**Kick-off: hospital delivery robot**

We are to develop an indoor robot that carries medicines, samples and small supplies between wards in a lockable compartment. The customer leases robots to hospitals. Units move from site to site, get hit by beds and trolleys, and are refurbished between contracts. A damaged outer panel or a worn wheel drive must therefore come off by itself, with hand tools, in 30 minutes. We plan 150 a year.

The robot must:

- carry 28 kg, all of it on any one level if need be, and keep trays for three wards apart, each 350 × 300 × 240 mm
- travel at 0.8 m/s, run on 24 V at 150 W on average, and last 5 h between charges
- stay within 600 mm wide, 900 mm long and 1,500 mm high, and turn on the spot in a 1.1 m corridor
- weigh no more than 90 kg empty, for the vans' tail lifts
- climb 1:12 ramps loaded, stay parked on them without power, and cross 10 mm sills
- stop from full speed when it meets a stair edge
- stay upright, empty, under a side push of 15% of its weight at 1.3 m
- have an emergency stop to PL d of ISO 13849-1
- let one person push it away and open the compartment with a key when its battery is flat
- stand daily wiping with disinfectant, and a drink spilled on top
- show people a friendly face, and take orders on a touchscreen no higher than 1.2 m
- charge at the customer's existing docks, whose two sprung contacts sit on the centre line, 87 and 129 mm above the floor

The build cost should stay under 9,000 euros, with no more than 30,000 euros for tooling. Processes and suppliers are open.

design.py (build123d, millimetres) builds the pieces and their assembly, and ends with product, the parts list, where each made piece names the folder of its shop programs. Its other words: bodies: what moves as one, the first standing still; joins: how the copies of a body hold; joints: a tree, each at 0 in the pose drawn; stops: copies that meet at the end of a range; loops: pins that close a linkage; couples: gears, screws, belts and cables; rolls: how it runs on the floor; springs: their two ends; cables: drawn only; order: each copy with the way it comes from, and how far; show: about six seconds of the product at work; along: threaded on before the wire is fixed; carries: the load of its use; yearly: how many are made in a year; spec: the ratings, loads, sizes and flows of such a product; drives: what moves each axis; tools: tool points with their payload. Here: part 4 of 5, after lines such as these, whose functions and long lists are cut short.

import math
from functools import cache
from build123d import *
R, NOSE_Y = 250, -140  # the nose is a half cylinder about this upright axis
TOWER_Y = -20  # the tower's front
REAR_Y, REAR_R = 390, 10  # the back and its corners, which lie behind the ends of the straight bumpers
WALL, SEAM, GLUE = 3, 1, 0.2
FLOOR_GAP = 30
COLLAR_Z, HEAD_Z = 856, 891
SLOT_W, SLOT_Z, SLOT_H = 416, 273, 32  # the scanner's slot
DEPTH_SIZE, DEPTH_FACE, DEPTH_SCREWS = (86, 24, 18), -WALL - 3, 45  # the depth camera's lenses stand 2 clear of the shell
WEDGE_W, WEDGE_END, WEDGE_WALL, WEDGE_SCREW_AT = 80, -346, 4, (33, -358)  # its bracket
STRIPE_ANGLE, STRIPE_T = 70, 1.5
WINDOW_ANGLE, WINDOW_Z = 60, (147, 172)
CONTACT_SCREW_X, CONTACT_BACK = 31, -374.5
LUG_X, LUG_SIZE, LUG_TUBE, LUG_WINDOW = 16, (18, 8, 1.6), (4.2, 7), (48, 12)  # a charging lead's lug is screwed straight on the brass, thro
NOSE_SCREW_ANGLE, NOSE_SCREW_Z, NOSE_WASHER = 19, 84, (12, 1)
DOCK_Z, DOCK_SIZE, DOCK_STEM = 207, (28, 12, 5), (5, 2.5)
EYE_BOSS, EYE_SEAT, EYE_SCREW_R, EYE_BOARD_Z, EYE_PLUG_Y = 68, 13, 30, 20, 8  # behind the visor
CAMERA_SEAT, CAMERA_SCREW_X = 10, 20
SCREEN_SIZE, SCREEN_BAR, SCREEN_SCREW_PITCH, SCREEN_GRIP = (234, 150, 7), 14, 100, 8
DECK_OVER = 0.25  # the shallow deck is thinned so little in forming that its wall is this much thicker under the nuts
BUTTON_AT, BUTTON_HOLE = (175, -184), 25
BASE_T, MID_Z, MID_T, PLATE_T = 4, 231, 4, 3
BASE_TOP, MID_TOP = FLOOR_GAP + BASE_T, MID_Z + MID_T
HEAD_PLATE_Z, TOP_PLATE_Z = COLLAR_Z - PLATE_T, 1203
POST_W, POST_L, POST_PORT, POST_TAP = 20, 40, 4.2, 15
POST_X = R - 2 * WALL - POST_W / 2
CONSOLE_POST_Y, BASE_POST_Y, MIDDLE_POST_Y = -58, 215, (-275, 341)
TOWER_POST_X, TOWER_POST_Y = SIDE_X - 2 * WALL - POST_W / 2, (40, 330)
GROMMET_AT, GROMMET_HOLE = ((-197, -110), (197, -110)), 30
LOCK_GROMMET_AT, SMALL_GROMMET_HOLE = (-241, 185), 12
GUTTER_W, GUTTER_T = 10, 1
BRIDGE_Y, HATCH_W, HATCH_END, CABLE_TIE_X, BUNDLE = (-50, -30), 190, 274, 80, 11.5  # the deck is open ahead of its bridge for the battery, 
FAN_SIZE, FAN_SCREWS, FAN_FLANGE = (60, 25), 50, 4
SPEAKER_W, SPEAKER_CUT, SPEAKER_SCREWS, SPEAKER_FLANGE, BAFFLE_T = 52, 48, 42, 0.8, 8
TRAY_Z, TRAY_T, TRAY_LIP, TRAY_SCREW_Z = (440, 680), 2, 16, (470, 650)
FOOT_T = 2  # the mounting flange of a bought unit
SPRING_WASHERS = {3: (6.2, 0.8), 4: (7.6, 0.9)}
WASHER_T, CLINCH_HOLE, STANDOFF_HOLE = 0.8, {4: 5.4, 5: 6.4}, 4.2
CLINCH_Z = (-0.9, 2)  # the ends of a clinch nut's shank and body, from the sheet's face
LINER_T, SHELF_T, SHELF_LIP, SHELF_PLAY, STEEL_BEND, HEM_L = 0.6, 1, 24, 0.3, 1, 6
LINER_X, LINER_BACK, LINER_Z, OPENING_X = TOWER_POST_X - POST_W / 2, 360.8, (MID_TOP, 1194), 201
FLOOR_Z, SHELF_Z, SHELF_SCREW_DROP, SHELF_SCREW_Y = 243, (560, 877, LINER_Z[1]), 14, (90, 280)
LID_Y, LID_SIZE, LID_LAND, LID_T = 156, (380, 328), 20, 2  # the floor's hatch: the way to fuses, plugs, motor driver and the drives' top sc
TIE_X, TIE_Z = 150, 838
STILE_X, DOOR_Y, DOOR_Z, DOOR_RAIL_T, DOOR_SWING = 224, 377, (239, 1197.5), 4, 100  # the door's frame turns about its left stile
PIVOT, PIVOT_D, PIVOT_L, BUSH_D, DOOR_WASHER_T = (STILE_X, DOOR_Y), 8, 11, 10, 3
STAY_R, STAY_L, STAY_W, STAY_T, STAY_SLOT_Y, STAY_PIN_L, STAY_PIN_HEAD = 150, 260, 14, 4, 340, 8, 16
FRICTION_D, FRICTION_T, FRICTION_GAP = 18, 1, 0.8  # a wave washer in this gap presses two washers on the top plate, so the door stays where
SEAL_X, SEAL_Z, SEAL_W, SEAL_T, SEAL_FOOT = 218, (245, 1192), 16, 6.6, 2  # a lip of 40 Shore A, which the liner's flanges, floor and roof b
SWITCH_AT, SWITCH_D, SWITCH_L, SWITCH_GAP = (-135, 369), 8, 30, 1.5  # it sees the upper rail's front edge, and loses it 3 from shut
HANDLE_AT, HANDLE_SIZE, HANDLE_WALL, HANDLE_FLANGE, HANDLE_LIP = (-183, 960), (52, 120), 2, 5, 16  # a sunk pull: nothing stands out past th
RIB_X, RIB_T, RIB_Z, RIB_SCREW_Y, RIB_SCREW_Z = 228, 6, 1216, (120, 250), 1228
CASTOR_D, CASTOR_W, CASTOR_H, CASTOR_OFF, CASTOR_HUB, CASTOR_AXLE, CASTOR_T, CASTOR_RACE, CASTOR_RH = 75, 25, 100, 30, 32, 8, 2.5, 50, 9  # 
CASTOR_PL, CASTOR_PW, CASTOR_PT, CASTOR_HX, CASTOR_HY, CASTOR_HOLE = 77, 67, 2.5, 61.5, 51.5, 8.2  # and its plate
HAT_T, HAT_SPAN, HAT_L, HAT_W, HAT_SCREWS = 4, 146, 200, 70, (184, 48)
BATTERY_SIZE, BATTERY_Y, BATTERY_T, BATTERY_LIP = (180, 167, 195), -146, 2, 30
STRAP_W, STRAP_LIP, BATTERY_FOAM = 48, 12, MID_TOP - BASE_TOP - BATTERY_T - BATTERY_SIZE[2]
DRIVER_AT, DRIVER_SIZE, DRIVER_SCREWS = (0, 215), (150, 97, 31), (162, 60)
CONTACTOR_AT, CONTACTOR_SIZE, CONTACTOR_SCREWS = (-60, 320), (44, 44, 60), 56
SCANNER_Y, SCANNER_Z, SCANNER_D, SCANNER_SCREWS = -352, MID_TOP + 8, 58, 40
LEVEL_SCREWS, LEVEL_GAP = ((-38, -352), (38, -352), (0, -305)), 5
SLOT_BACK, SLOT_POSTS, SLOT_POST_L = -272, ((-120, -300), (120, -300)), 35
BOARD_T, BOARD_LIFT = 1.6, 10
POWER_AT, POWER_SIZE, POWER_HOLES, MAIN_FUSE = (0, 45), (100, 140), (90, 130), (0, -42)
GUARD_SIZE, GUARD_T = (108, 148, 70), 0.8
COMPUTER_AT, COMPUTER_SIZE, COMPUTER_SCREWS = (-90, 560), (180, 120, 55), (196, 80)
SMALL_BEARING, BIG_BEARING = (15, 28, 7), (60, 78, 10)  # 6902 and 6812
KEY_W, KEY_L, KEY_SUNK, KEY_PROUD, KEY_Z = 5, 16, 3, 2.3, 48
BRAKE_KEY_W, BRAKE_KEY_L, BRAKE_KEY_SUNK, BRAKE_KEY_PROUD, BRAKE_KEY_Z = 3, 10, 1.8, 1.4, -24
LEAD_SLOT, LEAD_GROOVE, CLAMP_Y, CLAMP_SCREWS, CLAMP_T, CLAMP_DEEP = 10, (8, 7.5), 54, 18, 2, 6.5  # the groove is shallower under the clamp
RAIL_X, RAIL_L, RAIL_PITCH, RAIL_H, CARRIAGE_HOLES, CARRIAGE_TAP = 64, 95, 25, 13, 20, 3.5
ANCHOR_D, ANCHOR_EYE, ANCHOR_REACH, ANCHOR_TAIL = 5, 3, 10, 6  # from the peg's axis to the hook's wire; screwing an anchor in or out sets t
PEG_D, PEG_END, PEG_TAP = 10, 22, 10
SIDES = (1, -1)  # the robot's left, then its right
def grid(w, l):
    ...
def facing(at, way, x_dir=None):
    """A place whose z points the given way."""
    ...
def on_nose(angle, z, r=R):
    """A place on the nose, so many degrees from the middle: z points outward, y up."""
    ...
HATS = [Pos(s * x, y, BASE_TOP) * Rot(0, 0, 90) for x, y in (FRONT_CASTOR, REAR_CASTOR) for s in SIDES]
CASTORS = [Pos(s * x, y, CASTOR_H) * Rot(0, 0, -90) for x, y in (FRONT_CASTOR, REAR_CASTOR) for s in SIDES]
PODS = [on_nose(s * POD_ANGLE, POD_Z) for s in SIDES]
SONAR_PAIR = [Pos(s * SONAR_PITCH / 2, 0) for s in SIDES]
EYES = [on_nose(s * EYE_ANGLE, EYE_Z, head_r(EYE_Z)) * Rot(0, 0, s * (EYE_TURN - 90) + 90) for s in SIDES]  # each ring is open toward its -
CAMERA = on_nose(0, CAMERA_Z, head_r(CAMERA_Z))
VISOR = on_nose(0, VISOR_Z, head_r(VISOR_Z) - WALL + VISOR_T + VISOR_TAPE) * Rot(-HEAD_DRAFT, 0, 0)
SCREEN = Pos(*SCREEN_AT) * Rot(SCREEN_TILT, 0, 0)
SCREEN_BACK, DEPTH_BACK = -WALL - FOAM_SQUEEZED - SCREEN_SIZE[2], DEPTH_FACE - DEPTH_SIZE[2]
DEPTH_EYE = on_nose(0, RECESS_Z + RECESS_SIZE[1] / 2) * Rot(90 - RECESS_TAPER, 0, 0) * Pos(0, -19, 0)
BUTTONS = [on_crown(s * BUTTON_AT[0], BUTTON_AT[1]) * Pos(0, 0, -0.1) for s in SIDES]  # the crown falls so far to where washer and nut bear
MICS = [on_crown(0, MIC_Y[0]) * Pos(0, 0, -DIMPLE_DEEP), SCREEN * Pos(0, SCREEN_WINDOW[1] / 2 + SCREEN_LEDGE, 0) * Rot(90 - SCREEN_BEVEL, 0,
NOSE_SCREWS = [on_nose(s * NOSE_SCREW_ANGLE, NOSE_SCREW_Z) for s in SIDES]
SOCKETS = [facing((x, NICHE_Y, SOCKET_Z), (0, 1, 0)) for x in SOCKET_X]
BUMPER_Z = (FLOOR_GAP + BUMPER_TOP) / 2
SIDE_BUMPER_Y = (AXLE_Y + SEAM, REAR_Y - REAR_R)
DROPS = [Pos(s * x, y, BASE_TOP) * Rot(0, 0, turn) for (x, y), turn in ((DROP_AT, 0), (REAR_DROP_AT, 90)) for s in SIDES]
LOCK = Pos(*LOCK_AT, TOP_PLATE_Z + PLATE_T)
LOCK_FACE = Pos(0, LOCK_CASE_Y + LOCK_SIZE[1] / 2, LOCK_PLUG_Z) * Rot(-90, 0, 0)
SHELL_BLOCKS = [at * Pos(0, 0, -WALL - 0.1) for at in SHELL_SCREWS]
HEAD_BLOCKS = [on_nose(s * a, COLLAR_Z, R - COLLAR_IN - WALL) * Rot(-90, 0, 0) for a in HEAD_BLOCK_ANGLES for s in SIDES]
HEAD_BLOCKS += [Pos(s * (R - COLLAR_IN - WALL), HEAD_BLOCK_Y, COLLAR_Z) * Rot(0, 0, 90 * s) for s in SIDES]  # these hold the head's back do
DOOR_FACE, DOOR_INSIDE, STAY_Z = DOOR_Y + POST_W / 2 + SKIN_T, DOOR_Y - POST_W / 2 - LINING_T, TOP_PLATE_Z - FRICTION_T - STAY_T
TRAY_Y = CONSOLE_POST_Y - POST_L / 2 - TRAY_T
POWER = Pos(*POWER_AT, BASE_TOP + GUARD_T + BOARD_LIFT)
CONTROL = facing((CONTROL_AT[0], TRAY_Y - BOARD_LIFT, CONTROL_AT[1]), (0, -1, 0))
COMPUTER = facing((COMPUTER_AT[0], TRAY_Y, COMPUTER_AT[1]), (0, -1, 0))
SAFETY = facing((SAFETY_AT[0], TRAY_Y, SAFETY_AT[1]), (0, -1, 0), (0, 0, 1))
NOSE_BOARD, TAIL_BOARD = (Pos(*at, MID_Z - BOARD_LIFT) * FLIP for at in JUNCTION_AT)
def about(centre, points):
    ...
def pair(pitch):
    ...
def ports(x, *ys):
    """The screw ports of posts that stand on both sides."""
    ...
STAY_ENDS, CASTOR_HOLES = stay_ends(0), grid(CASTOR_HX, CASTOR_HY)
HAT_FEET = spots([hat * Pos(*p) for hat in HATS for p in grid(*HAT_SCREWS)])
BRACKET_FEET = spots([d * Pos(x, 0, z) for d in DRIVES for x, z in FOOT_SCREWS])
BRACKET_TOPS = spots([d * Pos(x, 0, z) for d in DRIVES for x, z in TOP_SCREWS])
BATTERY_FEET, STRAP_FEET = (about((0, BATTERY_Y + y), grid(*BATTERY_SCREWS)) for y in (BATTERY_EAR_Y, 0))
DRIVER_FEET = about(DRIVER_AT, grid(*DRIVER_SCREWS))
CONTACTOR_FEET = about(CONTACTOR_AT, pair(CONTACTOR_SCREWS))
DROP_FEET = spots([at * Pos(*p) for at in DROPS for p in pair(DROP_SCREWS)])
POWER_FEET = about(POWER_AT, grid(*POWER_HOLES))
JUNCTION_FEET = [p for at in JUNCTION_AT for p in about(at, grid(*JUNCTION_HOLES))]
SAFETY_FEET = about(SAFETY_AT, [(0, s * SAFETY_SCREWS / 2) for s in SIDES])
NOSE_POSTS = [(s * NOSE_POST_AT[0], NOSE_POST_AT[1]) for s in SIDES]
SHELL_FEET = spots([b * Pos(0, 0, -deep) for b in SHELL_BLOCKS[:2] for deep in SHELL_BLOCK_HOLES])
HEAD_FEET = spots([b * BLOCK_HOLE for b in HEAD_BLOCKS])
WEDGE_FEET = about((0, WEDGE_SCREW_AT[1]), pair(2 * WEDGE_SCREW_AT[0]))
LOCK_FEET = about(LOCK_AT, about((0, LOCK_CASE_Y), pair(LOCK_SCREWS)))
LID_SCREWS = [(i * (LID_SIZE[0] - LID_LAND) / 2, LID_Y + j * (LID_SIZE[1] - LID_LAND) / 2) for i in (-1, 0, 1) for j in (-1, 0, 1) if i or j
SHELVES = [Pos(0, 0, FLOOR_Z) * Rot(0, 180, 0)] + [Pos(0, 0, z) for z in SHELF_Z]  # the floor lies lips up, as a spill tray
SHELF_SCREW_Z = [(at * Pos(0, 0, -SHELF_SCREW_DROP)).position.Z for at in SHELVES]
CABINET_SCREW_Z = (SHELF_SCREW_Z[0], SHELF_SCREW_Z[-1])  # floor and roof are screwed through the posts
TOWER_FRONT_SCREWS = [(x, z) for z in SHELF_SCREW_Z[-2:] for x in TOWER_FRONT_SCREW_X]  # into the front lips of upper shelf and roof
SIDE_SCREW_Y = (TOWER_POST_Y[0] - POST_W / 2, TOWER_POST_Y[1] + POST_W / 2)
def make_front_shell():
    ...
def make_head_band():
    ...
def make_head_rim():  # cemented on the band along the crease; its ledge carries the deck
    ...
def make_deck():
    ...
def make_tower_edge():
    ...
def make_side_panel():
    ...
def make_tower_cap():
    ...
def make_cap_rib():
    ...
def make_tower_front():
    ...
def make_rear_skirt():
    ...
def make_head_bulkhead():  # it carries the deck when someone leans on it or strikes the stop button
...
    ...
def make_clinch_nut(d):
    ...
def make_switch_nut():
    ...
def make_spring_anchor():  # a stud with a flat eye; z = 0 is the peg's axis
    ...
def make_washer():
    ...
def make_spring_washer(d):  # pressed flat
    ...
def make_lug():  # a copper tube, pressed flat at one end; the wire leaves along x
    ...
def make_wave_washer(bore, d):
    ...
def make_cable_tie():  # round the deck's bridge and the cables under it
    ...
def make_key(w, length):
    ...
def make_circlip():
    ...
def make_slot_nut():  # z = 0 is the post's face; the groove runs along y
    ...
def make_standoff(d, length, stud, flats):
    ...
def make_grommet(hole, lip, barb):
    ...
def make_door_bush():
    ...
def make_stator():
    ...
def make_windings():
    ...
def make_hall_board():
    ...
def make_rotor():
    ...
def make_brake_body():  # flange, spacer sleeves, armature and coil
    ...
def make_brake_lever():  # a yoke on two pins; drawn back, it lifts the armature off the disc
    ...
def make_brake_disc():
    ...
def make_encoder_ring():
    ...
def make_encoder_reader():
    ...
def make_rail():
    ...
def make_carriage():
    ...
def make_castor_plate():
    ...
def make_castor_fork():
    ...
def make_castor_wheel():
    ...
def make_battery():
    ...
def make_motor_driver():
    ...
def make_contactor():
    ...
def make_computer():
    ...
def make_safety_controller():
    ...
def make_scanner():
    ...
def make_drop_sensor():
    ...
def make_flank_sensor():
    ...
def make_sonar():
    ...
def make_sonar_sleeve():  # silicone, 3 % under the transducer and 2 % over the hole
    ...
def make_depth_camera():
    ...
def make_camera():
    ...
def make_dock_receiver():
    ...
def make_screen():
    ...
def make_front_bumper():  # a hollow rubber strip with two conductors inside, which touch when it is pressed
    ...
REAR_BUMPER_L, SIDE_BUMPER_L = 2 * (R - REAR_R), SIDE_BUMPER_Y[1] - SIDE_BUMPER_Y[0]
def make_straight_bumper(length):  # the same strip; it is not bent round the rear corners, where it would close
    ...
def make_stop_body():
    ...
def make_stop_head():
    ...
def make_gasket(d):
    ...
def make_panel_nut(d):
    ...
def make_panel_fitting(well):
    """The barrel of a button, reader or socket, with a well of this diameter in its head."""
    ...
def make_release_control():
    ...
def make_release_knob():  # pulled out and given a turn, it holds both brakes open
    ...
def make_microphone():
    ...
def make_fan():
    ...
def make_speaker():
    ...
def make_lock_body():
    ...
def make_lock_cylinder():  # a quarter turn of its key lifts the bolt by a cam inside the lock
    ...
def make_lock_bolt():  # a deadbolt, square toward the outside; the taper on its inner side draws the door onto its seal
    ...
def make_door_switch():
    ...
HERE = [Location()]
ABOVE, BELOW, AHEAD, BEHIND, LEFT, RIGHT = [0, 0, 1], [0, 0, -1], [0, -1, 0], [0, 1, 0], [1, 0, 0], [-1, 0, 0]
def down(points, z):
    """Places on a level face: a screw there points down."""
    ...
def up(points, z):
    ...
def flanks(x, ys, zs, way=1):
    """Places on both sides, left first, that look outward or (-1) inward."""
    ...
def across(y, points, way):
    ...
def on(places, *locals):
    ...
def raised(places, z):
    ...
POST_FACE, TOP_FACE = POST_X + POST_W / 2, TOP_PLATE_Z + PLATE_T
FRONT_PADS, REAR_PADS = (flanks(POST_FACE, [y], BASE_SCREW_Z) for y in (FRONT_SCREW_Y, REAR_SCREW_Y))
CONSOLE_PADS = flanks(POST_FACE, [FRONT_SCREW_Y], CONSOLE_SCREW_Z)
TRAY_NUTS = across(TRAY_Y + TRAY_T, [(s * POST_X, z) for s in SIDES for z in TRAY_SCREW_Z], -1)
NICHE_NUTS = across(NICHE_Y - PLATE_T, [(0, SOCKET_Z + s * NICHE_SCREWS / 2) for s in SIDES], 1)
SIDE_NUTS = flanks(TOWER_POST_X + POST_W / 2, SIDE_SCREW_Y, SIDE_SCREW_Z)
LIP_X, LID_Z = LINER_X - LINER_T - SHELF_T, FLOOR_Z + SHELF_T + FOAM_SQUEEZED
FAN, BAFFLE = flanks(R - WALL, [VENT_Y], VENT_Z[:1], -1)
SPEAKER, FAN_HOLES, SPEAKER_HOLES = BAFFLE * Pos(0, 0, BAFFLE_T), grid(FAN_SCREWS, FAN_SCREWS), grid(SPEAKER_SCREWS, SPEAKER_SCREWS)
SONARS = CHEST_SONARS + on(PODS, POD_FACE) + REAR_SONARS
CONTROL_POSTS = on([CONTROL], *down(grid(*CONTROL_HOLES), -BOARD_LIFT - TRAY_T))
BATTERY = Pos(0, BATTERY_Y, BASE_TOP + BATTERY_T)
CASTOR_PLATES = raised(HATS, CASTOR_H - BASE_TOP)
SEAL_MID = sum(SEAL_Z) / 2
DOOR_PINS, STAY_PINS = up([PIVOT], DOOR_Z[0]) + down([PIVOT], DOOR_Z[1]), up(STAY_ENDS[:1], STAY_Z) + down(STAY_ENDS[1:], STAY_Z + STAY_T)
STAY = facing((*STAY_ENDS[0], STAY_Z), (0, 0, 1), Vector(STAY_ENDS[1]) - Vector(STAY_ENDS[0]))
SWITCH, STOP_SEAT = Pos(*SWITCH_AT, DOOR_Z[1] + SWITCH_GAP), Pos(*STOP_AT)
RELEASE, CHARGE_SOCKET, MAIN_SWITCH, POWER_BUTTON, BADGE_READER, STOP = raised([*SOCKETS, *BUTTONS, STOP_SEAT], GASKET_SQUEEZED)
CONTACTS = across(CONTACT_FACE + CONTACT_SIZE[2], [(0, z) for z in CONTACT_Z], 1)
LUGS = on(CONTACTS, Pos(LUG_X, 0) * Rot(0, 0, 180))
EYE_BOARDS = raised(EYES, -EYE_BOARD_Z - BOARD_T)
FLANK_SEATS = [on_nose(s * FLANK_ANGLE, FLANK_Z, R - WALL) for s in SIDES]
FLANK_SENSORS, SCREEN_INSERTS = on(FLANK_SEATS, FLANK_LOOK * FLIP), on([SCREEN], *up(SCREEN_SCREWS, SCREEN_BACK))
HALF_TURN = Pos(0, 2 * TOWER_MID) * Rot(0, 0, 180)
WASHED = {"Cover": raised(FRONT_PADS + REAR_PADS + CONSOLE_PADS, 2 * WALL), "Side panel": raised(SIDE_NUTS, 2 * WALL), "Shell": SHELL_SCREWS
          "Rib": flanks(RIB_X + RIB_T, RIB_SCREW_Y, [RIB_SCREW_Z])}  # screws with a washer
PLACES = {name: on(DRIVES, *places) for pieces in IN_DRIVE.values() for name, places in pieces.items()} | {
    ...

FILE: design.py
    "Head plate screw": down(ports(POST_X, CONSOLE_POST_Y) + NOSE_POSTS, COLLAR_Z), "Nose post": down(NOSE_POSTS, CASTOR_H + HAT_T), "Nose post screw": up(NOSE_POSTS, CASTOR_H),
    "Service panel": SOCKETS[:1], "Service panel screw": raised(NICHE_NUTS, PLATE_T), "Gutter": [Pos(0, TOWER_Y + WALL - GUTTER_W / 2, MID_TOP)],
    "Nose board": [NOSE_BOARD], "Tail board": [TAIL_BOARD], "Junction standoff": up(JUNCTION_FEET, MID_Z), "Junction screw": up(JUNCTION_FEET, MID_Z - BOARD_LIFT - BOARD_T),
    "Safety controller": [SAFETY], "Safety controller screw": across(TRAY_Y - FOOT_T, SAFETY_FEET, -1), "Safety controller nut": across(TRAY_Y + TRAY_T, SAFETY_FEET, 1),
    "Rear bumper": across(REAR_Y, [(0, BUMPER_Z)], 1), "Side bumper": flanks(R, [sum(SIDE_BUMPER_Y) / 2], [BUMPER_Z]),
    "Castor bracket": HATS, "Castor plate": CASTOR_PLATES, "Castor fork": CASTORS, "Castor wheel": CASTORS,
    "Castor screw": on(CASTOR_PLATES, *up(CASTOR_HOLES, -CASTOR_PT)), "Castor nut": on(CASTOR_PLATES, *down(CASTOR_HOLES, HAT_T)),
    "Castor bracket screw": down(HAT_FEET, BASE_TOP + HAT_T), "Drive foot screw": up(BRACKET_FEET, FLOOR_GAP), "Drive top screw": down(BRACKET_TOPS, MID_TOP),
    "Battery tray": raised([BATTERY], -BATTERY_T), "Battery": [BATTERY], "Battery pad": [Pos(0, BATTERY_Y, MID_TOP - 1.5 * BATTERY_FOAM)], "Battery strap": [Pos(0, BATTERY_Y, MID_TOP)],
    "Battery screw": down(BATTERY_FEET, BASE_TOP + BATTERY_T), "Strap screw": down(STRAP_FEET, MID_TOP + BATTERY_T), "Motor driver": down([DRIVER_AT], BASE_TOP), "Contactor": down([CONTACTOR_AT], BASE_TOP),
    "Driver screw": down(DRIVER_FEET + CONTACTOR_FEET, BASE_TOP + FOOT_T), "Drop sensor": DROPS, "Drop sensor screw": down(DROP_FEET, BASE_TOP + FOOT_T),
    "Splash guard": down([POWER_AT], BASE_TOP), "Power board": [POWER], "Power board standoff": down(POWER_FEET, BASE_TOP + GUARD_T), "Power board screw": down(POWER_FEET, POWER.position.Z + BOARD_T),
    "Grommet": down(GROMMET_AT, MID_Z), "Small grommet": down([LOCK_GROMMET_AT], MID_Z), "Cable tie": down(about((0, sum(BRIDGE_Y) / 2), pair(2 * CABLE_TIE_X)), MID_Z),
    "Levelling washer": down(LEVEL_SCREWS, MID_TOP), "Scanner plate": [Pos(0, 0, MID_TOP + LEVEL_GAP)], "Levelling screw": down(LEVEL_SCREWS, SCANNER_Z),
    "Laser scanner": [Pos(0, SCANNER_Y, SCANNER_Z)], "Scanner screw": up(about((0, SCANNER_Y), pair(SCANNER_SCREWS)), MID_TOP + LEVEL_GAP),
    "Slot standoff": down(SLOT_POSTS, MID_TOP) + down(SLOT_POSTS, SLOT_Z), "Slot plate": [Pos(0, 0, SLOT_Z - WALL), Pos(0, 0, SLOT_Z + SLOT_POST_L)],
    "Slot screw": down(SLOT_POSTS, SLOT_Z + SLOT_POST_L + WALL),
    "Slot nut": FRONT_PADS + REAR_PADS + CONSOLE_PADS + TRAY_NUTS + NICHE_NUTS, "Tower slot nut": SIDE_NUTS,
    "Computer": [COMPUTER], "Computer screw": on([COMPUTER], *down(grid(*COMPUTER_SCREWS), FOOT_T)), "Computer nut": on([COMPUTER], *up(grid(*COMPUTER_SCREWS), -TRAY_T)),
    "Control board": [CONTROL], "Control board standoff": CONTROL_POSTS, "Control board screw": raised(CONTROL_POSTS, TRAY_T + BOARD_LIFT + BOARD_T),
    "Floor": SHELVES[:1], "Shelf": SHELVES[1:-1], "Roof": SHELVES[-1:], "Shelf screw": flanks(LINER_X, SHELF_SCREW_Y, SHELF_SCREW_Z),
    "Shelf nut": [at for z in SHELF_SCREW_Z for at in flanks(LIP_X, SHELF_SCREW_Y, [z], -1)], "Cabinet nut": [at for z in CABINET_SCREW_Z for at in flanks(LIP_X, SIDE_SCREW_Y, [z], -1)],
    "Hatch lid": [Pos(0, 0, LID_Z)], "Hatch gasket": [Pos(0, 0, LID_Z)], "Hatch screw": down(LID_SCREWS, LID_Z + LID_T), "Hatch nut": up(LID_SCREWS, FLOOR_Z),
    "Cabinet screw": flanks(TOWER_POST_X + POST_W / 2, SIDE_SCREW_Y, CABINET_SCREW_Z), "Tie screw": across(TOWER_Y + WALL + LINER_T, about((0, TIE_Z), pair(2 * TIE_X)), 1),
    "Tower front screw": across(TOWER_Y, TOWER_FRONT_SCREWS, -1), "Tower front nut": across(TOWER_Y + WALL + LINER_T + SHELF_PLAY + SHELF_T, TOWER_FRONT_SCREWS, 1),
    "Door stile": down(STILES, STILE_Z[0]), "Door rail": [Pos(0, 0, DOOR_Z[0]), Pos(0, 0, STILE_Z[1])], "Door rail screw": up(STILES[:1], DOOR_Z[0]) + down(STILES[:1], DOOR_Z[1]),
    "Door bush": down([PIVOT], MID_TOP) + down([PIVOT], TOP_FACE), "Door washer": DOOR_PINS, "Door pin": DOOR_PINS, "Door pin screw": raised(DOOR_PINS, PIVOT_L),
    "Door seal": [facing((s * SEAL_X, DOOR_INSIDE, SEAL_MID), (0, 0, -s), AHEAD) for s in SIDES],
    "Cross seal": [facing((0, DOOR_INSIDE, z), (-s, 0, 0), AHEAD) for z, s in zip(SEAL_Z, SIDES)],
    "Stay": [STAY], "Stay pin": STAY_PINS, "Stay pin screw": raised(STAY_PINS, STAY_PIN_L), "Stay wave washer": down(STAY_ENDS[1:], TOP_FACE + FRICTION_T),
    "Friction washer": raised(STAY_PINS[:1], STAY_JOURNAL - FRICTION_T) + STAY_PINS[1:] + down(STAY_ENDS[1:], TOP_FACE), "Handle": across(DOOR_FACE, [HANDLE_AT], 1),
    "Lock body": [LOCK], "Lock bolt": [LOCK], "Lock cylinder": [LOCK * LOCK_FACE], "Lock screw": down(LOCK_FEET, TOP_FACE + FOOT_T), "Door switch": [SWITCH], "Door switch nut": down([SWITCH_AT], TOP_FACE),
    "Cap rib": [Pos(RIB_X, 0), Pos(-RIB_X - RIB_T, 0)], "Rib nut": flanks(RIB_X - PLATE_T, RIB_SCREW_Y, [RIB_SCREW_Z], -1),
    "Tower edge": [Location(), HALF_TURN], "Side panel": [Location(), HALF_TURN],
    "Left console side": [Pos(R - WALL, 0)], "Right console side": [Pos(-R, 0)], "Cover pad": FRONT_PADS + REAR_PADS + CONSOLE_PADS,
    "Fan": [FAN], "Fan screw": on([FAN], *up(FAN_HOLES, -WALL)), "Fan nut": on([FAN], *down(FAN_HOLES, FAN_FLANGE)),
    "Speaker baffle": [BAFFLE], "Speaker": [SPEAKER], "Speaker screw": on([BAFFLE], *up(SPEAKER_HOLES, -WALL)), "Speaker nut": on([SPEAKER], *down(SPEAKER_HOLES, SPEAKER_FLANGE)),
    "Left window": [on_nose(WINDOW_ANGLE, 0)], "Right window": [on_nose(-WINDOW_ANGLE, 0)], "Flank seat": FLANK_SEATS, "Flank sensor": FLANK_SENSORS, "Sonar pod": PODS,
    "Sonar": SONARS, "Sonar sleeve": on(SONARS, *SONAR_PAIR), "Charge contact": CONTACTS,
    "Lug": LUGS, "Lug washer": raised(LUGS, LUG_SIZE[2]), "Lug screw": raised(LUGS, LUG_SIZE[2] + SPRING_WASHERS[4][1]),
    "Contact screw": across(CONTACT_BACK, CONTACT_SCREWS, 1), "Nose insert": raised(NOSE_SCREWS, -WALL), "Nose washer": NOSE_SCREWS, "Nose screw": raised(NOSE_SCREWS, NOSE_WASHER[1]),
    "Release control": [RELEASE], "Release knob": [RELEASE], "Charge socket": [CHARGE_SOCKET], "Main switch": [MAIN_SWITCH], "Power button": [POWER_BUTTON], "Badge reader": [BADGE_READER],
    "Panel nut": SOCKETS + raised(BUTTONS, -DECK_OVER), "Panel gasket": SOCKETS + BUTTONS,
    "Left stripe": [on_nose(STRIPE_ANGLE, 0, R + STRIPE_T)], "Right stripe": [on_nose(-STRIPE_ANGLE, 0, R + STRIPE_T)],
    "Depth camera": [DEPTH_EYE], "Depth camera screw": on([DEPTH_EYE], *up(pair(DEPTH_SCREWS), DEPTH_BACK - WEDGE_WALL)),
    "Camera bracket insert": down(WEDGE_FEET, HEAD_PLATE_Z), "Camera bracket screw": down(WEDGE_FEET, COLLAR_Z), "Dock receiver": [on_nose(0, DOCK_Z)], "Cover block": HEAD_BLOCKS, "Shell block": SHELL_BLOCKS,
    "Shell block screw": up(SHELL_FEET, MID_Z) + down(SHELL_FEET, COLLAR_Z), "Head insert": up(HEAD_FEET, COLLAR_Z), "Head screw": up(HEAD_FEET, HEAD_PLATE_Z),
    "Visor": [VISOR], "Eye diffuser": EYES, "Eye board": EYE_BOARDS, "Eye screw": on(EYE_BOARDS, *up([(0, s * EYE_SCREW_R) for s in SIDES], 0)),
    "Camera": [CAMERA], "Camera screw": on([CAMERA], *up(pair(2 * CAMERA_SCREW_X), -CAMERA_SEAT - 4)),
    "Screen gasket": raised([SCREEN], -WALL), "Screen insert": SCREEN_INSERTS, "Screen screw": raised(SCREEN_INSERTS, CLAMP_T),
    "Screen clamp": [SCREEN * Rot(0, 0, turn) * Pos((SCREEN_SIZE[0] + SCREEN_BAR) / 2, 0, SCREEN_BACK) for turn in (0, 180)],
    "Touch screen": [SCREEN], "Stop button body": [STOP], "Stop button head": [STOP], "Stop button gasket": [STOP_SEAT], "Stop button nut": raised([STOP_SEAT], -DECK_OVER), "Microphone": MICS}


def copies(name, part):
    return [at * part for at in PLACES.get(name, HERE)]


if __name__ == "__main__":
    assembly = Compound(children=[
        make_front_shell(),  # Front shell-1
        make_head_band(),  # Head band-1
        make_head_rim(),  # Head rim-1
        make_deck(),  # Deck-1
        make_tower_cap(),  # Tower cap-1
        make_tower_front(),  # Tower front-1
        *copies("Side panel", make_side_panel()),  # Side panel
        *copies("Left console side", make_left_console_side()),  # Left console side
        *copies("Right console side", make_right_console_side()),  # Right console side
        make_rear_skirt(),  # Rear skirt-1
        make_front_cover(),  # Front cover-1
        make_rear_cover(),  # Rear cover-1
        *copies("Cap rib", make_cap_rib()),  # Cap rib
        *copies("Cover pad", make_cover_pad()),  # Cover pad
        *copies("Cover block", make_cover_block()),  # Cover block
        make_head_bulkhead(),  # Head bulkhead-1
        *copies("Speaker baffle", make_speaker_baffle()),  # Speaker baffle
        *copies("Door washer", make_door_washer()),  # Door washer
        *copies("Friction washer", make_friction_washer()),  # Friction washer
        *copies("Tower edge", make_tower_edge()),  # Tower edge
        make_collar(),  # Collar-1
        make_front_band(),  # Front band-1

        make_rear_band(),  # Rear band-1
        *copies("Left stripe", make_left_stripe()),  # Left stripe
        *copies("Right stripe", make_right_stripe()),  # Right stripe
        *copies("Slot plate", make_slot_plate()),  # Slot plate
        make_slot_wall(),  # Slot wall-1
        *copies("Visor", make_visor()),  # Visor
        *copies("Left window", make_left_window()),  # Left window
        *copies("Right window", make_right_window()),  # Right window
        *copies("Sonar pod", make_sonar_pod()),  # Sonar pod
        make_contact_carrier(),  # Contact carrier-1
        make_screen_carrier(),  # Screen carrier-1
        make_visor_carrier(),  # Visor carrier-1
        make_camera_bracket(),  # Camera bracket-1
        *copies("Flank seat", make_flank_seat()),  # Flank seat
        *copies("Eye diffuser", make_eye_diffuser()),  # Eye diffuser
        *copies("Levelling washer", make_levelling_washer()),  # Levelling washer
        *copies("Tyre", make_tyre()),  # Tyre
        *copies("Battery pad", make_battery_pad()),  # Battery pad
        *copies("Screen gasket", make_screen_gasket()),  # Screen gasket
        *copies("Hatch gasket", make_hatch_gasket()),  # Hatch gasket
        make_deck_gasket(),  # Deck gasket-1
        *copies("Door seal", make_door_seal()),  # Door seal
        *copies("Cross seal", make_cross_seal()),  # Cross seal
        make_base_plate(),  # Base plate-1
        *copies("Castor bracket", make_castor_bracket()),  # Castor bracket
        *copies("Drive bracket", make_drive_bracket()),  # Drive bracket
        *copies("Battery tray", make_battery_tray()),  # Battery tray
        *copies("Battery strap", make_battery_strap()),  # Battery strap
        *copies("Base post", make_base_post()),  # Base post
        *copies("Console post", make_console_post()),  # Console post
        *copies("Nose post", make_nose_post()),  # Nose post
        *copies("Tower post", make_tower_post()),  # Tower post
        *copies("Door stile", make_door_stile()),  # Door stile
        *copies("Shell block", make_shell_block()),  # Shell block
        *copies("Gutter", make_gutter()),  # Gutter
        make_middle_deck(),  # Middle deck-1
        make_head_plate(),  # Head plate-1
        make_top_plate(),  # Top plate-1
        make_board_tray(),  # Board tray-1
        *copies("Scanner plate", make_scanner_plate()),  # Scanner plate
        *copies("Roof", make_roof()),  # Roof
        make_door_lining(),  # Door lining-1
        *copies("Encoder plate", make_encoder_plate()),  # Encoder plate
        *copies("Lead clamp", make_lead_clamp()),  # Lead clamp
        *copies("Screen clamp", make_screen_clamp()),  # Screen clamp
        *copies("Hatch lid", make_hatch_lid()),  # Hatch lid
        *copies("Splash guard", make_splash_guard()),  # Splash guard
        *copies("Service panel", make_service_panel()),  # Service panel
        make_door_skin(),  # Door skin-1
        *copies("Slide plate", make_slide_plate()),  # Slide plate
        *copies("Motor housing", make_motor_housing()),  # Motor housing
        *copies("Rotor hub", make_rotor_hub()),  # Rotor hub
        *copies("Planet carrier", make_planet_carrier()),  # Planet carrier
        *copies("Wheel drum", make_wheel_drum()),  # Wheel drum
        *copies("Wheel cover", make_wheel_cover()),  # Wheel cover
        *copies("Carrier spacer", make_carrier_spacer()),  # Carrier spacer
        *copies("Rotor shaft", make_rotor_shaft()),  # Rotor shaft
        *copies("Planet", make_planet()),  # Planet
        *copies("Planet pin", make_planet_pin()),  # Planet pin
        *copies("Ring gear", make_ring_gear()),  # Ring gear
        *copies("Stub axle", make_stub_axle()),  # Stub axle
        *copies("Stop peg", make_stop_peg()),  # Stop peg
        *copies("Spring peg", make_spring_peg()),  # Spring peg
        *copies("Door pin", make_door_pin()),  # Door pin
        make_liner(),  # Liner-1
        *copies("Floor", make_floor()),  # Floor
        *copies("Shelf", make_shelf()),  # Shelf
        *copies("Handle", make_handle()),  # Handle
        *copies("Door rail", make_door_rail()),  # Door rail
        *copies("Stay", make_stay()),  # Stay
        *copies("Spring", make_spring()),  # Spring
        *copies("Charge contact", make_charge_contact()),  # Charge contact
        *copies("Stay pin", make_stay_pin()),  # Stay pin
        *copies("Power board", make_power_board()),  # Power board
        *copies("Control board", make_control_board()),  # Control board
        *copies("Eye board", make_eye_board()),  # Eye board
        *copies("Nose board", make_nose_board()),  # Nose board
        *copies("Tail board", make_tail_board()),  # Tail board
        *copies("Base post screw", make_button_screw(5, 16)),  # Base post screw
        *copies("Deck post screw", make_button_screw(5, 16)),  # Deck post screw
        *copies("Tower foot screw", make_button_screw(5, 16)),  # Tower foot screw
        *copies("Top plate screw", make_button_screw(5, 16)),  # Top plate screw
        *copies("Head plate screw", make_button_screw(5, 16)),  # Head plate screw
        *copies("Nose post screw", make_button_screw(5, 16)),  # Nose post screw
        *copies("Door rail screw", make_button_screw(5, 16)),  # Door rail screw
        *copies("Castor bracket screw", make_cap_screw(4, 8)),  # Castor bracket screw
        *copies("Stop peg screw", make_button_screw(5, 12)),  # Stop peg screw
        *copies("Spring peg screw", make_button_screw(5, 20)),  # Spring peg screw
        *copies("Stub screw", make_button_screw(5, 25)),  # Stub screw
        *copies("Door pin screw", make_button_screw(5, 25)),  # Door pin screw
        *copies("Cabinet screw", make_button_screw(5, 25)),  # Cabinet screw
        *copies("Castor screw", make_button_screw(8, 16)),  # Castor screw
        *copies("Driver screw", make_button_screw(4, 6)),  # Driver screw
        *copies("Computer screw", make_button_screw(4, 6)),  # Computer screw
        *copies("Safety controller screw", make_button_screw(4, 6)),  # Safety controller screw
        *copies("Lug screw", make_button_screw(4, 6)),  # Lug screw
        *copies("Shelf screw", make_button_screw(4, 6)),  # Shelf screw
        *copies("Battery screw", make_button_screw(4, 6)),  # Battery screw
        *copies("Strap screw", make_button_screw(4, 6)),  # Strap screw
        *copies("Slot screw", make_button_screw(4, 8)),  # Slot screw
        *copies("Head screw", make_button_screw(4, 8)),  # Head screw
        *copies("Tray screw", make_button_screw(4, 8)),  # Tray screw
        *copies("Service panel screw", make_button_screw(4, 8)),  # Service panel screw
        *copies("Drive top screw", make_button_screw(4, 8)),  # Drive top screw
        *copies("Drive foot screw", make_button_screw(4, 8)),  # Drive foot screw
        *copies("Hatch screw", make_button_screw(4, 8)),  # Hatch screw
        *copies("Screen screw", make_button_screw(4, 8)),  # Screen screw
        *copies("Camera bracket screw", make_button_screw(4, 8)),  # Camera bracket screw
        *copies("Tower front screw", make_button_screw(4, 8)),  # Tower front screw
        *copies("Shell block screw", make_button_screw(4, 10)),  # Shell block screw
        *copies("Nose screw", make_button_screw(4, 10)),  # Nose screw
        *copies("Levelling screw", make_button_screw(4, 12)),  # Levelling screw
        *copies("Rib screw", make_button_screw(4, 12)),  # Rib screw
        *copies("Side panel screw", make_button_screw(4, 12)),  # Side panel screw
        *copies("Cover screw", make_button_screw(4, 12)),  # Cover screw
        *copies("Shell screw", make_button_screw(4, 12)),  # Shell screw
        *copies("Fan screw", make_button_screw(4, 12)),  # Fan screw
        *copies("Stay pin screw", make_button_screw(4, 12)),  # Stay pin screw
        *copies("Tie screw", make_button_screw(3, 4)),  # Tie screw
        *copies("Lock screw", make_button_screw(3, 5)),  # Lock screw
        *copies("Drop sensor screw", make_button_screw(3, 6)),  # Drop sensor screw
        *copies("Power board screw", make_button_screw(3, 6)),  # Power board screw
        *copies("Control board screw", make_button_screw(3, 6)),  # Control board screw
        *copies("Junction screw", make_button_screw(3, 6)),  # Junction screw
        *copies("Speaker screw", make_button_screw(3, 16)),  # Speaker screw
        *copies("Carriage screw", make_cap_screw(3, 8)),  # Carriage screw
        *copies("Lead clamp screw", make_cap_screw(3, 8)),  # Lead clamp screw
        *copies("Scanner screw", make_cap_screw(3, 8)),  # Scanner screw
        *copies("Contact screw", make_cap_screw(3, 8)),  # Contact screw
        *copies("Depth camera screw", make_cap_screw(3, 8)),  # Depth camera screw
        *copies("Rail screw", make_cap_screw(3, 10)),  # Rail screw
        *copies("Carrier screw", make_cap_screw(3, 10)),  # Carrier screw
        *copies("Wheel cover screw", make_cap_screw(3, 10)),  # Wheel cover screw
        *copies("Reader screw", make_cap_screw(3, 10)),  # Reader screw
        *copies("Ring gear screw", make_cap_screw(4, 12)),  # Ring gear screw
        *copies("Brake screw", make_cap_screw(4, 50)),  # Brake screw
        *copies("Neck screw", make_cap_screw(5, 16)),  # Neck screw
        *copies("Eye screw", make_tapping_screw(16)),  # Eye screw
        *copies("Camera screw", make_tapping_screw(9.5)),  # Camera screw
        *copies("Nose insert", make_insert()),  # Nose insert
        *copies("Head insert", make_insert()),  # Head insert
        *copies("Screen insert", make_insert()),  # Screen insert
        *copies("Camera bracket insert", make_insert()),  # Camera bracket insert
        *copies("Encoder set screw", make_set_screw()),  # Encoder set screw
        *copies("Computer nut", make_clinch_nut(4)),  # Computer nut
        *copies("Safety controller nut", make_clinch_nut(4)),  # Safety controller nut
        *copies("Rib nut", make_clinch_nut(4)),  # Rib nut
        *copies("Shelf nut", make_clinch_nut(4)),  # Shelf nut
        *copies("Hatch nut", make_clinch_nut(4)),  # Hatch nut
        *copies("Tower front nut", make_clinch_nut(4)),  # Tower front nut
        *copies("Cabinet nut", make_clinch_nut(5)),  # Cabinet nut
        *copies("Door switch nut", make_switch_nut()),  # Door switch nut
        *copies("Stay wave washer", sleeve(8.4, 16, 0, 0.5)),  # Stay wave washer
        *copies("Control board standoff", sleeve(3, STANDOFF_HOLE, 0, TRAY_T + BOARD_LIFT)),  # Control board standoff
        *copies("Cover washer", make_washer()),  # Cover washer
        *copies("Side panel washer", make_washer()),  # Side panel washer
        *copies("Shell washer", make_washer()),  # Shell washer
        *copies("Tray washer", make_washer()),  # Tray washer
        *copies("Rib washer", make_washer()),  # Rib washer
        *copies("Nose washer", sleeve(4.3, NOSE_WASHER[0], 0, NOSE_WASHER[1])),  # Nose washer
        *copies("Castor nut", make_lock_nut(8)),  # Castor nut
        *copies("Fan nut", make_lock_nut(4)),  # Fan nut
        *copies("Speaker nut", make_lock_nut(3)),  # Speaker nut
        *copies("Rotor bearing inner ring", make_inner_ring(*SMALL_BEARING)),  # Rotor bearing inner ring
        *copies("Rotor bearing outer ring", make_outer_ring(*SMALL_BEARING)),  # Rotor bearing outer ring
        *copies("Stub bearing inner ring", make_inner_ring(*SMALL_BEARING)),  # Stub bearing inner ring
        *copies("Stub bearing outer ring", make_outer_ring(*SMALL_BEARING)),  # Stub bearing outer ring
        *copies("Motor stator", make_stator()),  # Motor stator
        *copies("Motor windings", make_windings()),  # Motor windings
        *copies("Motor Hall board", make_hall_board()),  # Motor Hall board
        *copies("Motor rotor", make_rotor()),  # Motor rotor
        *copies("Brake body", make_brake_body()),  # Brake body
        *copies("Brake disc", make_brake_disc()),  # Brake disc
        *copies("Brake lever", make_brake_lever()),  # Brake lever
        *copies("Encoder reader", make_encoder_reader()),  # Encoder reader
        *copies("Encoder ring", make_encoder_ring()),  # Encoder ring
        *copies("Rail", make_rail()),  # Rail
        *copies("Carriage", make_carriage()),  # Carriage
        *copies("Carriage washer", make_spring_washer(3)),  # Carriage washer
        *copies("Lug washer", make_spring_washer(4)),  # Lug washer
        *copies("Lug", make_lug()),  # Lug
        *copies("Rotor wave washer", make_wave_washer(23.5, 27.8)),  # Rotor wave washer
        *copies("Stub wave washer", make_wave_washer(15.2, 19)),  # Stub wave washer
        *copies("Wheel bearing inner ring", make_inner_ring(*BIG_BEARING)),  # Wheel bearing inner ring
        *copies("Wheel bearing outer ring", make_outer_ring(*BIG_BEARING)),  # Wheel bearing outer ring
        *copies("Planet bush", make_planet_bush()),  # Planet bush
        *copies("Key", make_key(KEY_W, KEY_L)),  # Key
        *copies("Brake key", make_key(BRAKE_KEY_W, BRAKE_KEY_L)),  # Brake key
        *copies("Circlip", make_circlip()),  # Circlip
        *copies("Lower anchor", make_spring_anchor()),  # Lower anchor
        *copies("Upper anchor", make_spring_anchor()),  # Upper anchor
        *copies("Castor plate", make_castor_plate()),  # Castor plate
        *copies("Castor fork", make_castor_fork()),  # Castor fork
        *copies("Castor wheel", make_castor_wheel()),  # Castor wheel
        *copies("Slot nut", make_slot_nut()),  # Slot nut
        *copies("Tower slot nut", make_slot_nut()),  # Tower slot nut
        *copies("Power board standoff", make_standoff(3, BOARD_LIFT, 6, 5.5)),  # Power board standoff
        *copies("Junction standoff", make_standoff(3, BOARD_LIFT, 6, 5.5)),  # Junction standoff
        *copies("Cable tie", make_cable_tie()),  # Cable tie
        *copies("Slot standoff", make_standoff(4, SLOT_POST_L, 6, 7)),  # Slot standoff
        *copies("Door bush", make_door_bush()),  # Door bush
        *copies("Grommet", make_grommet(GROMMET_HOLE, GROMMET_HOLE + 6, GROMMET_HOLE + 3)),  # Grommet
        *copies("Small grommet", make_grommet(SMALL_GROMMET_HOLE, SMALL_GROMMET_HOLE + 3, SMALL_GROMMET_HOLE + 1)),  # Small grommet
        *copies("Battery", make_battery()),  # Battery
        *copies("Motor driver", make_motor_driver()),  # Motor driver
        *copies("Contactor", make_contactor()),  # Contactor
        *copies("Computer", make_computer()),  # Computer
        *copies("Safety controller", make_safety_controller()),  # Safety controller
        *copies("Laser scanner", make_scanner()),  # Laser scanner
        make_front_bumper(),  # Front bumper-1
        *copies("Rear bumper", make_straight_bumper(REAR_BUMPER_L)),  # Rear bumper
        *copies("Side bumper", make_straight_bumper(SIDE_BUMPER_L)),  # Side bumper
        *copies("Drop sensor", make_drop_sensor()),  # Drop sensor
        *copies("Flank sensor", make_flank_sensor()),  # Flank sensor
        *copies("Sonar", make_sonar()),  # Sonar
        *copies("Sonar sleeve", make_sonar_sleeve()),  # Sonar sleeve
        *copies("Depth camera", make_depth_camera()),  # Depth camera
        *copies("Camera", make_camera()),  # Camera
        *copies("Dock receiver", make_dock_receiver()),  # Dock receiver
        *copies("Microphone", make_microphone()),  # Microphone
        *copies("Touch screen", make_screen()),  # Touch screen
        *copies("Stop button body", make_stop_body()),  # Stop button body
        *copies("Stop button head", make_stop_head()),  # Stop button head
        *copies("Stop button nut", make_panel_nut(22)),  # Stop button nut
        *copies("Panel nut", make_panel_nut(BUTTON_HOLE - 1)),  # Panel nut
        *copies("Stop button gasket", make_gasket(22)),  # Stop button gasket
        *copies("Panel gasket", make_gasket(BUTTON_HOLE - 1)),  # Panel gasket
        *copies("Power button", make_panel_fitting(20)),  # Power button
        *copies("Badge reader", make_panel_fitting(26)),  # Badge reader
        *copies("Release control", make_release_control()),  # Release control
        *copies("Release knob", make_release_knob()),  # Release knob
        *copies("Charge socket", make_panel_fitting(16)),  # Charge socket
        *copies("Main switch", make_panel_fitting(16)),  # Main switch
        *copies("Fan", make_fan()),  # Fan
        *copies("Speaker", make_speaker()),  # Speaker
        *copies("Lock body", make_lock_body()),  # Lock body
        *copies("Lock bolt", make_lock_bolt()),  # Lock bolt
        *copies("Lock cylinder", make_lock_cylinder()),  # Lock cylinder
        *copies("Door switch", make_door_switch()),  # Door switch
    ])


# ---- Pieces
WHITE, NAVY, BLACK, SMOKED = "#f0ede6 plastic", "#16204f plastic", "black plastic", "#0b0d18 plastic"
MADE = {
    ("ABS", WHITE): ["Front shell", "Head band", "Head rim", "Deck", "Tower cap", "Tower front", "Side panel", "Left console side", "Right console side", "Rear skirt", "Front cover", "Rear cover",
                     "Cap rib", "Cover pad", "Cover block", "Head bulkhead", "Speaker baffle"],
    ("acetal (POM)", BLACK): ["Door washer", "Friction washer"],
    ("ABS", NAVY): ["Tower edge", "Collar", "Front band", "Rear band", "Left stripe", "Right stripe", "Slot plate", "Slot wall"],
    ("PC", SMOKED): ["Visor", "Left window", "Right window"],
    ("PA12", WHITE): ["Sonar pod", "Contact carrier", "Screen carrier"],
    ("PA12", BLACK): ["Visor carrier", "Camera bracket", "Flank seat", "Handle"],
    ("resin", "#a9c8ff plastic"): ["Eye diffuser"],
    ("rubber EPDM", "black rubber"): ["Levelling washer"],
    ("rubber NR", "dark grey rubber"): ["Tyre"],
    ("foam", "black foam"): ["Battery pad", "Screen gasket", "Hatch gasket"],
    ("foam", "white foam"): ["Deck gasket"],
    ("silicone", "black rubber"): ["Door seal", "Cross seal"],
    ("mild steel S235", "black paint"): ["Base plate", "Castor bracket", "Drive bracket", "Battery tray", "Battery strap"],
    ("aluminium 6063-T6", "aluminium"): ["Base post", "Console post", "Nose post", "Tower post", "Door stile", "Shell block", "Gutter"],
    ("aluminium 5052-H32", "aluminium"): ["Middle deck", "Head plate", "Top plate", "Board tray", "Scanner plate", "Roof", "Door lining", "Encoder plate", "Lead clamp",
                                          "Screen clamp", "Hatch lid", "Splash guard", "Service panel"],
    ("aluminium 5052-H32", "#f0ede6 paint"): ["Door skin"],
    ("aluminium 6061-T6", "aluminium"): ["Slide plate", "Motor housing", "Rotor hub", "Planet carrier", "Wheel drum", "Wheel cover", "Carrier spacer"],
    ("alloy steel 42CrMo4", "steel"): ["Rotor shaft", "Planet", "Planet pin", "Ring gear", "Stub axle"],
    ("stainless steel 303", "stainless steel"): ["Stop peg", "Spring peg", "Door pin"],
    ("stainless steel 304", "stainless steel"): ["Liner", "Floor", "Shelf", "Door rail", "Stay"],
    ("spring steel", "zinc steel"): ["Spring"],
    ("brass C360", "#8a7358 nickel"): ["Charge contact"],
    ("brass C360", "brass"): ["Stay pin"],
    ("FR4", "green"): ["Power board", "Control board", "Eye board", "Nose board", "Tail board"]}
STANDARD = {  # machine screws that have no lock nut or spring washer have a locking patch on their thread
    "ISO7380 M5x16": ["Base post screw", "Deck post screw", "Tower foot screw", "Top plate screw", "Head plate screw", "Nose post screw", "Door rail screw"],
    "ISO4762 M4x8": ["Castor bracket screw"], "ISO7380 M5x12": ["Stop peg screw"], "ISO7380 M5x20": ["Spring peg screw"],
    "ISO7380 M5x25": ["Stub screw", "Door pin screw", "Cabinet screw"], "ISO7380 M8x16": ["Castor screw"],
    "ISO7380 M4x6": ["Driver screw", "Computer screw", "Safety controller screw", "Lug screw", "Shelf screw", "Battery screw", "Strap screw"],
    "ISO7380 M4x8": ["Slot screw", "Head screw", "Tray screw", "Service panel screw", "Drive top screw", "Drive foot screw", "Hatch screw", "Screen screw", "Camera bracket screw", "Tower front screw"],
    "ISO7380 M4x10": ["Shell block screw", "Nose screw"], "ISO7380 M4x12": ["Levelling screw", "Rib screw", "Side panel screw", "Cover screw", "Shell screw", "Fan screw", "Stay pin screw"],
    "ISO7380 M3x4": ["Tie screw"], "ISO7380 M3x5": ["Lock screw"],
    "ISO7380 M3x6": ["Drop sensor screw", "Power board screw", "Control board screw", "Junction screw"], "ISO7380 M3x16": ["Speaker screw"],
    "ISO4762 M3x8": ["Carriage screw", "Lead clamp screw", "Scanner screw", "Contact screw", "Depth camera screw"], "ISO4762 M3x10": ["Rail screw", "Carrier screw", "Wheel cover screw", "Reader screw"],
    "ISO4762 M4x12": ["Ring gear screw"], "ISO4762 M4x50": ["Brake screw"], "ISO4762 M5x16": ["Neck screw"], "TAPPING 2.2x16": ["Eye screw"], "TAPPING 2.2x9.5": ["Camera screw"],
    "INSERT M4x6": ["Nose insert", "Head insert", "Screen insert", "Camera bracket insert"], "ISO4026 M3x4": ["Encoder set screw"],
    "CLINCH M4": ["Computer nut", "Safety controller nut", "Rib nut"], "ISO4035 M8x1": ["Door switch nut"], "DIN137 M8": ["Stay wave washer"],
    "STANDOFF M3x12": ["Control board standoff"], "ISO7089 M4": [f"{name} washer" for name in WASHED], "ISO7040 M8": ["Castor nut"], "ISO10511 M4": ["Fan nut"], "ISO10511 M3": ["Speaker nut"],
    "BEARING 6902": ["Rotor bearing inner ring", "Rotor bearing outer ring", "Stub bearing inner ring", "Stub bearing outer ring"]}


def thread(d, start, end, male=False, pitch=None):
    return {"male": male, "d": d, "pitch": pitch or {3: 0.5, 4: 0.7, 5: 0.8}[d], "from": list(start), "to": list(end)}


def tapped(d, points, start, end):
    return [thread(d, (*p, start), (*p, end)) for p in points]


def unit(name, material, finish, grams, threads=()):
    return {"bought": name, "material": material, "finish": finish, "grams": grams} | ({"threads": threads} if threads else {})


def standoff(d, length, stud, grams):
    return unit(f"male-female hexagon standoff M{d} x {length} + {stud}, brass", "brass", "brass", grams, [thread(d, (0, 0, 0), (0, 0, -stud), True), *tapped(d, [(0, 0)], length, length - 7)])


def fitting(name, finish):
    return unit(name, "PC", finish, 22, [thread(BUTTON_HOLE - 1, (0, 0, 0), (0, 0, -20), True, 1)])


def panel_nut(d):
    return unit(f"panel nut M{d} x 1", "PA6", BLACK, 2, [thread(d, (0, 0, -WALL), (0, 0, -WALL - 4), False, 1)])


def hard_clinch_nut(d, grams):  # a nut of carbon steel is too soft to clinch in the cabinet's stainless sheet
    return unit(f"self-clinching nut M{d}, type SP, hardened for stainless sheet to 90 HRB, from 1 thick, hole {CLINCH_HOLE[d]}", "precipitation-hardened stainless steel", "stainless steel", grams,
                tapped(d, [(0, 0)], *CLINCH_Z[::-1]))


MOTOR_NAME = "frameless brushless motor kit 24 V, 115 x 25, bore 72, 4.3 N m at 15 A, Hall board, three 2 mm2 phase wires and Hall cable"
BRAKE_NAME = "power-off holding brake 2 N m, 24 V 15 W, bore 10, 76 x 37, with flange, hand release lever and release switch"
ENCODER_NAME = "incremental magnetic ring encoder 5 V, ring 20, bore 8, 8192 steps"
RAIL_NAME = "profile rail and carriage miniature 12, long, 95 long, 3.72 kN"
BEARING_NAME = "thin section ball bearing 6812-2RS, 60 x 78 x 10, sealed"
CASTOR_NAME = "swivel castor, top plate 77 x 67, 75 x 25 polyurethane, 75 kg"
LOCK_NAME = "motor deadbolt 24 V 8 W with self-locking worm gear, stroke 12, 40 N, with built-in reversing driver and end switches, active-low open input, bolt switch and key override"  # the seal's thrust makes under 5 N of friction on the bolt
RELEASE_NAME = "turn-to-lock pull control with twin Bowden cable, 24 mm panel bush, stroke 11.5, 150 N"
EDGE_NAME = "pressure-sensitive safety edge 8 x 30, EPDM, self-adhesive, four-wire, 24 V, {} long"
ANCHOR = unit("tension spring anchor M5 x 20, flat eye 3, steel", "steel C45", "zinc steel", 2.5, [thread(ANCHOR_D, (0, 0, PEG_D / 2), (0, 0, -ANCHOR_TAIL), True)])
STOP_NAME = "emergency stop button 22 mm, 40 mm mushroom head, twist to release, 2 NC"
SLOT_NUT = unit("T-slot nut for profile 20, slot 6, M4, drop-in with ball, steel", "mild steel", "zinc steel", 2.2, tapped(4, [(0, 0)], -0.4, -5.2))
BOARD_STANDOFF = standoff(3, BOARD_LIFT, 6, 2.2)
UNITS = {
    "Motor stator": unit(MOTOR_NAME, "laminated silicon steel", "steel", 549), "Motor windings": unit(MOTOR_NAME, "copper, potted", "copper", 370),
    "Motor Hall board": unit(MOTOR_NAME, "glass-epoxy board", "green", 5), "Motor rotor": unit(MOTOR_NAME, "steel ring with neodymium magnets", "nickel", 367),
    "Brake body": unit(BRAKE_NAME, "mild steel S235", "zinc steel", 764), "Brake disc": unit(BRAKE_NAME, "steel hub, aluminium disc with linings", "black", 53),
    "Brake lever": unit(BRAKE_NAME, "mild steel S235", "zinc steel", 50), "Lower anchor": ANCHOR, "Upper anchor": ANCHOR,
    "Encoder reader": unit(ENCODER_NAME, "zinc die casting", "zinc", 32),
    "Encoder ring": unit(ENCODER_NAME, "mild steel S235", "blackened steel", 29, [thread(3, (7.5, 0, -14), (4, 0, -14))]),
    "Rail": unit(RAIL_NAME, "bearing steel", "ground steel", 62),
    "Carriage": unit(RAIL_NAME, "bearing steel", "ground steel", 54, tapped(3, grid(CARRIAGE_HOLES, CARRIAGE_HOLES), -RAIL_H, CARRIAGE_TAP - RAIL_H)),
    "Carriage washer": unit("spring lock washer M3, DIN 127 B, 3.1 x 6.2 x 0.8", "spring steel", "zinc steel", 0.11),
    "Lug washer": unit("spring lock washer M4, DIN 127 B, 4.1 x 7.6 x 0.9", "spring steel", "zinc steel", 0.18), "Lug": unit("bare ring terminal 2.5 mm2, M4", "copper, tinned", "tin", 1.2),
    "Nose washer": unit("large or penny washer ISO7093 M4, 12 x 1, zinc steel", "mild steel", "zinc steel", 0.8), "Brake key": unit("parallel key DIN6885 A 3 x 3 x 10, steel C45", "steel C45", "steel", 0.7),
    "Rotor wave washer": unit("wave spring washer 23.5 x 27.8 x 0.25, 2 high", "spring steel", "blackened steel", 0.35) | {"flexible": True},
    "Stub wave washer": unit("wave spring washer 15.2 x 19 x 0.25, 2 high", "spring steel", "blackened steel", 0.2) | {"flexible": True},
    "Wheel bearing inner ring": unit(BEARING_NAME, "bearing steel", "ground steel", 43), "Wheel bearing outer ring": unit(BEARING_NAME, "bearing steel", "ground steel", 61),
    "Planet bush": unit("sintered bronze bush 8 x 12 x 12", "sintered bronze", "bronze", 5), "Key": unit("parallel key DIN6885 A 5 x 5 x 16, steel C45", "steel C45", "steel", 3),
    "Circlip": unit("shaft circlip DIN 471 15 x 1, groove 14.3 x 1.1", "spring steel", "blackened steel", 0.7) | {"flexible": True},
    "Castor plate": unit(CASTOR_NAME, "mild steel", "zinc steel", 153), "Castor fork": unit(CASTOR_NAME, "mild steel", "zinc steel", 194),
    "Castor wheel": unit(CASTOR_NAME, "polyurethane on nylon", "grey plastic", 87),
    "Shelf nut": hard_clinch_nut(4, 0.65), "Tower front nut": hard_clinch_nut(4, 0.65), "Hatch nut": hard_clinch_nut(4, 0.65), "Cabinet nut": hard_clinch_nut(5, 0.7),
    "Slot nut": SLOT_NUT, "Tower slot nut": SLOT_NUT, "Power board standoff": BOARD_STANDOFF, "Junction standoff": BOARD_STANDOFF,
    "Cable tie": unit("cable tie 3.6 x 140, nylon, 180 N", "PA6", BLACK, 0.5) | {"flexible": True},
    "Slot standoff": standoff(4, SLOT_POST_L, 6, 12), "Door bush": unit("flanged plain bush 8 x 10 x 5.5, flange 15, plastic", "acetal (POM)", "grey plastic", 0.4),
    "Grommet": unit("rubber grommet for a 30 mm hole, 4 mm panel", "rubber", "black rubber", 4), "Small grommet": unit("rubber grommet for a 12 mm hole, 4 mm panel", "rubber", "black rubber", 1),
    "Battery": unit("lithium iron phosphate battery pack 24 V 40 Ah, with BMS protection, thermistor, switch input, charge gauge on CAN, keyed sockets and carrying handle", "cells in an aluminium case", "#2b4f8f paint", 9900),
    "Motor driver": unit("two-channel brushless servo drive 24 V, 2 x 15 A, 30 A peak, CAN, with logic supply, two safe-torque-off inputs, direction enables, brake outputs and monitor inputs", "aluminium", "black paint", 620),
    "Safety controller": unit("safety controller 24 V 3 W, PL d, CAN, with inputs for a two-channel stop, two four-wire edges, reset and contactor monitoring, and four 2 A outputs", "PC", "yellow plastic", 300),
    "Contactor": unit("DC contactor 24 V coil, 100 A, with mirror contact", "PBT", BLACK, 230),
    "Computer": unit("fanless industrial computer 24 V 35 W, with Wi-Fi, RS-232 and automatic power-on", "aluminium", "dark grey paint", 1500),
    "Laser scanner": unit("laser scanner 270 degrees, 24 V 4 W, Ethernet", "PC", BLACK, 190, tapped(3, pair(SCANNER_SCREWS), 0, 6)),
    "Front bumper": unit(EDGE_NAME.format(1200), "rubber EPDM", "black rubber", 190), "Rear bumper": unit(EDGE_NAME.format(REAR_BUMPER_L), "rubber EPDM", "black rubber", 76),
    "Side bumper": unit(EDGE_NAME.format(SIDE_BUMPER_L), "rubber EPDM", "black rubber", 50),
    "Drop sensor": unit("infrared drop sensor 5 V, open collector output", "ABS", BLACK, 8), "Flank sensor": unit("infrared distance sensor 5 V, 100 to 800 mm, analogue output to 3 V", "ABS", BLACK, 5),
    "Sonar": unit("ultrasonic ranging module 40 kHz 5 V, two transducers, RS-485", "aluminium and FR4", "#23252b plastic", 14),
    "Sonar sleeve": unit("rubber sleeve for a 14 mm ultrasonic transducer", "silicone", "#8b8b8d rubber", 1),
    "Depth camera": unit("stereo depth camera 5 V 2 W, USB", "aluminium", "#4a4a4e plastic", 70, tapped(3, pair(DEPTH_SCREWS), DEPTH_BACK, DEPTH_BACK + 6)),
    "Camera": unit("board camera with lens 5 V 1 W, USB", "ABS", SMOKED, 20),
    "Dock receiver": unit("infrared docking receiver 5 V, open collector output", "PC", WHITE, 3), "Microphone": unit("electret microphone 6 mm", "aluminium", "#77777a plastic", 0.3),
    "Touch screen": unit("10.1 inch touch screen with display computer, 12 V 8 W", "glass", "#c9d3dc plastic", 520),
    "Stop button body": unit(STOP_NAME, "PA6", "#b5483c plastic", 40, [thread(22, (0, 0, 0), (0, 0, -20), True, 1)]), "Stop button head": unit(STOP_NAME, "PA6", "#b5322a plastic", 12),
    "Stop button nut": panel_nut(22), "Panel nut": panel_nut(BUTTON_HOLE - 1),
    "Stop button gasket": unit("sealing washer 22 x 30 x 1, EPDM", "rubber EPDM", "black rubber", 0.4), "Panel gasket": unit("sealing washer 24 x 32 x 1, EPDM", "rubber EPDM", "black rubber", 0.4),
    "Power button": fitting("panel push button 24 mm, 24 V, 2 NO, lit ring", "#9a9aa0 plastic"), "Badge reader": fitting("panel RFID badge reader 24 mm, 5 V, USB", "#8a7468 plastic"),
    "Release control": fitting(RELEASE_NAME, BLACK), "Release knob": unit(RELEASE_NAME, "PA6 on a steel stem", "red plastic", 22),
    "Charge socket": fitting("panel charging socket 24 mm, 30 V 10 A, three poles with drive inhibit, with cap", BLACK),
    "Main switch": fitting("panel key switch 24 mm, 24 V 1 A", "stainless steel"), "Fan": unit("axial fan 60 x 60 x 25, 24 V 2 W, 38 m3/h", "PBT", BLACK, 64),
    "Speaker": unit("loudspeaker 52 square, holes 42 x 42, 4 ohm 5 W", "steel, ferrite and paper", BLACK, 106),
    "Lock body": unit(LOCK_NAME, "mild steel", "zinc steel", 210), "Lock bolt": unit(LOCK_NAME, "stainless steel", "stainless steel", 20), "Lock cylinder": unit(LOCK_NAME, "brass", "nickel", 30),
    "Door switch": unit("inductive proximity switch M8 x 1 x 30, 24 V, NPN, range 3 mm", "stainless steel", "stainless steel", 10, [thread(SWITCH_D, (0, 0, 0), (0, 0, SWITCH_L), True, 1)])}
PIECES = ({name: {"folder": name.lower().replace(" ", "_"), "material": material, "finish": finish} for (material, finish), names in MADE.items() for name in names}
          | {name: {"bought": size} for size, names in STANDARD.items() for name in names} | UNITS)


# ---- Bodies, joins and joints
def named(*names, part=0, of=1):
    """The copies of these pieces, or one of so many equal shares of each."""
    counts = {name: len(PLACES.get(name, HERE)) // of for name in names}
    return [f"{name}-{part * n + k + 1}" for name, n in counts.items() for k in range(n)]


def joined(how, these, those):
    """Joins each copy of the first list to its share of the second."""
    return [[copy, those[k * len(those) // len(these)], how] for k, copy in enumerate(these)]


def each(how, *pairs):
    return [join for a, b in pairs for join in joined(how, named(a), named(b))]


def xyz(vector):
    return [round(v, 4) + 0 for v in vector]


def axis_of(place):
    return xyz(Plane(place).z_dir)


def hinge(name, parent, place, **more):
    return {"name": name, "type": "hinge", "on": parent, "moves": name, "at": xyz(place.position), "axis": axis_of(place), **more}


BODIES = {"frame": named("Base plate"), "bolt": named("Lock bolt"), "key": named("Lock cylinder"), "stop head": named("Stop button head"), "release": named("Release knob"),
          "stay": named("Stay", "Stay pin", "Stay pin screw", "Friction washer", "Stay wave washer"),
          "door": named("Door stile", "Door rail", "Door rail screw", "Door skin", "Door lining", "Door seal", "Cross seal", "Door washer", "Door pin", "Door pin screw", "Handle")}
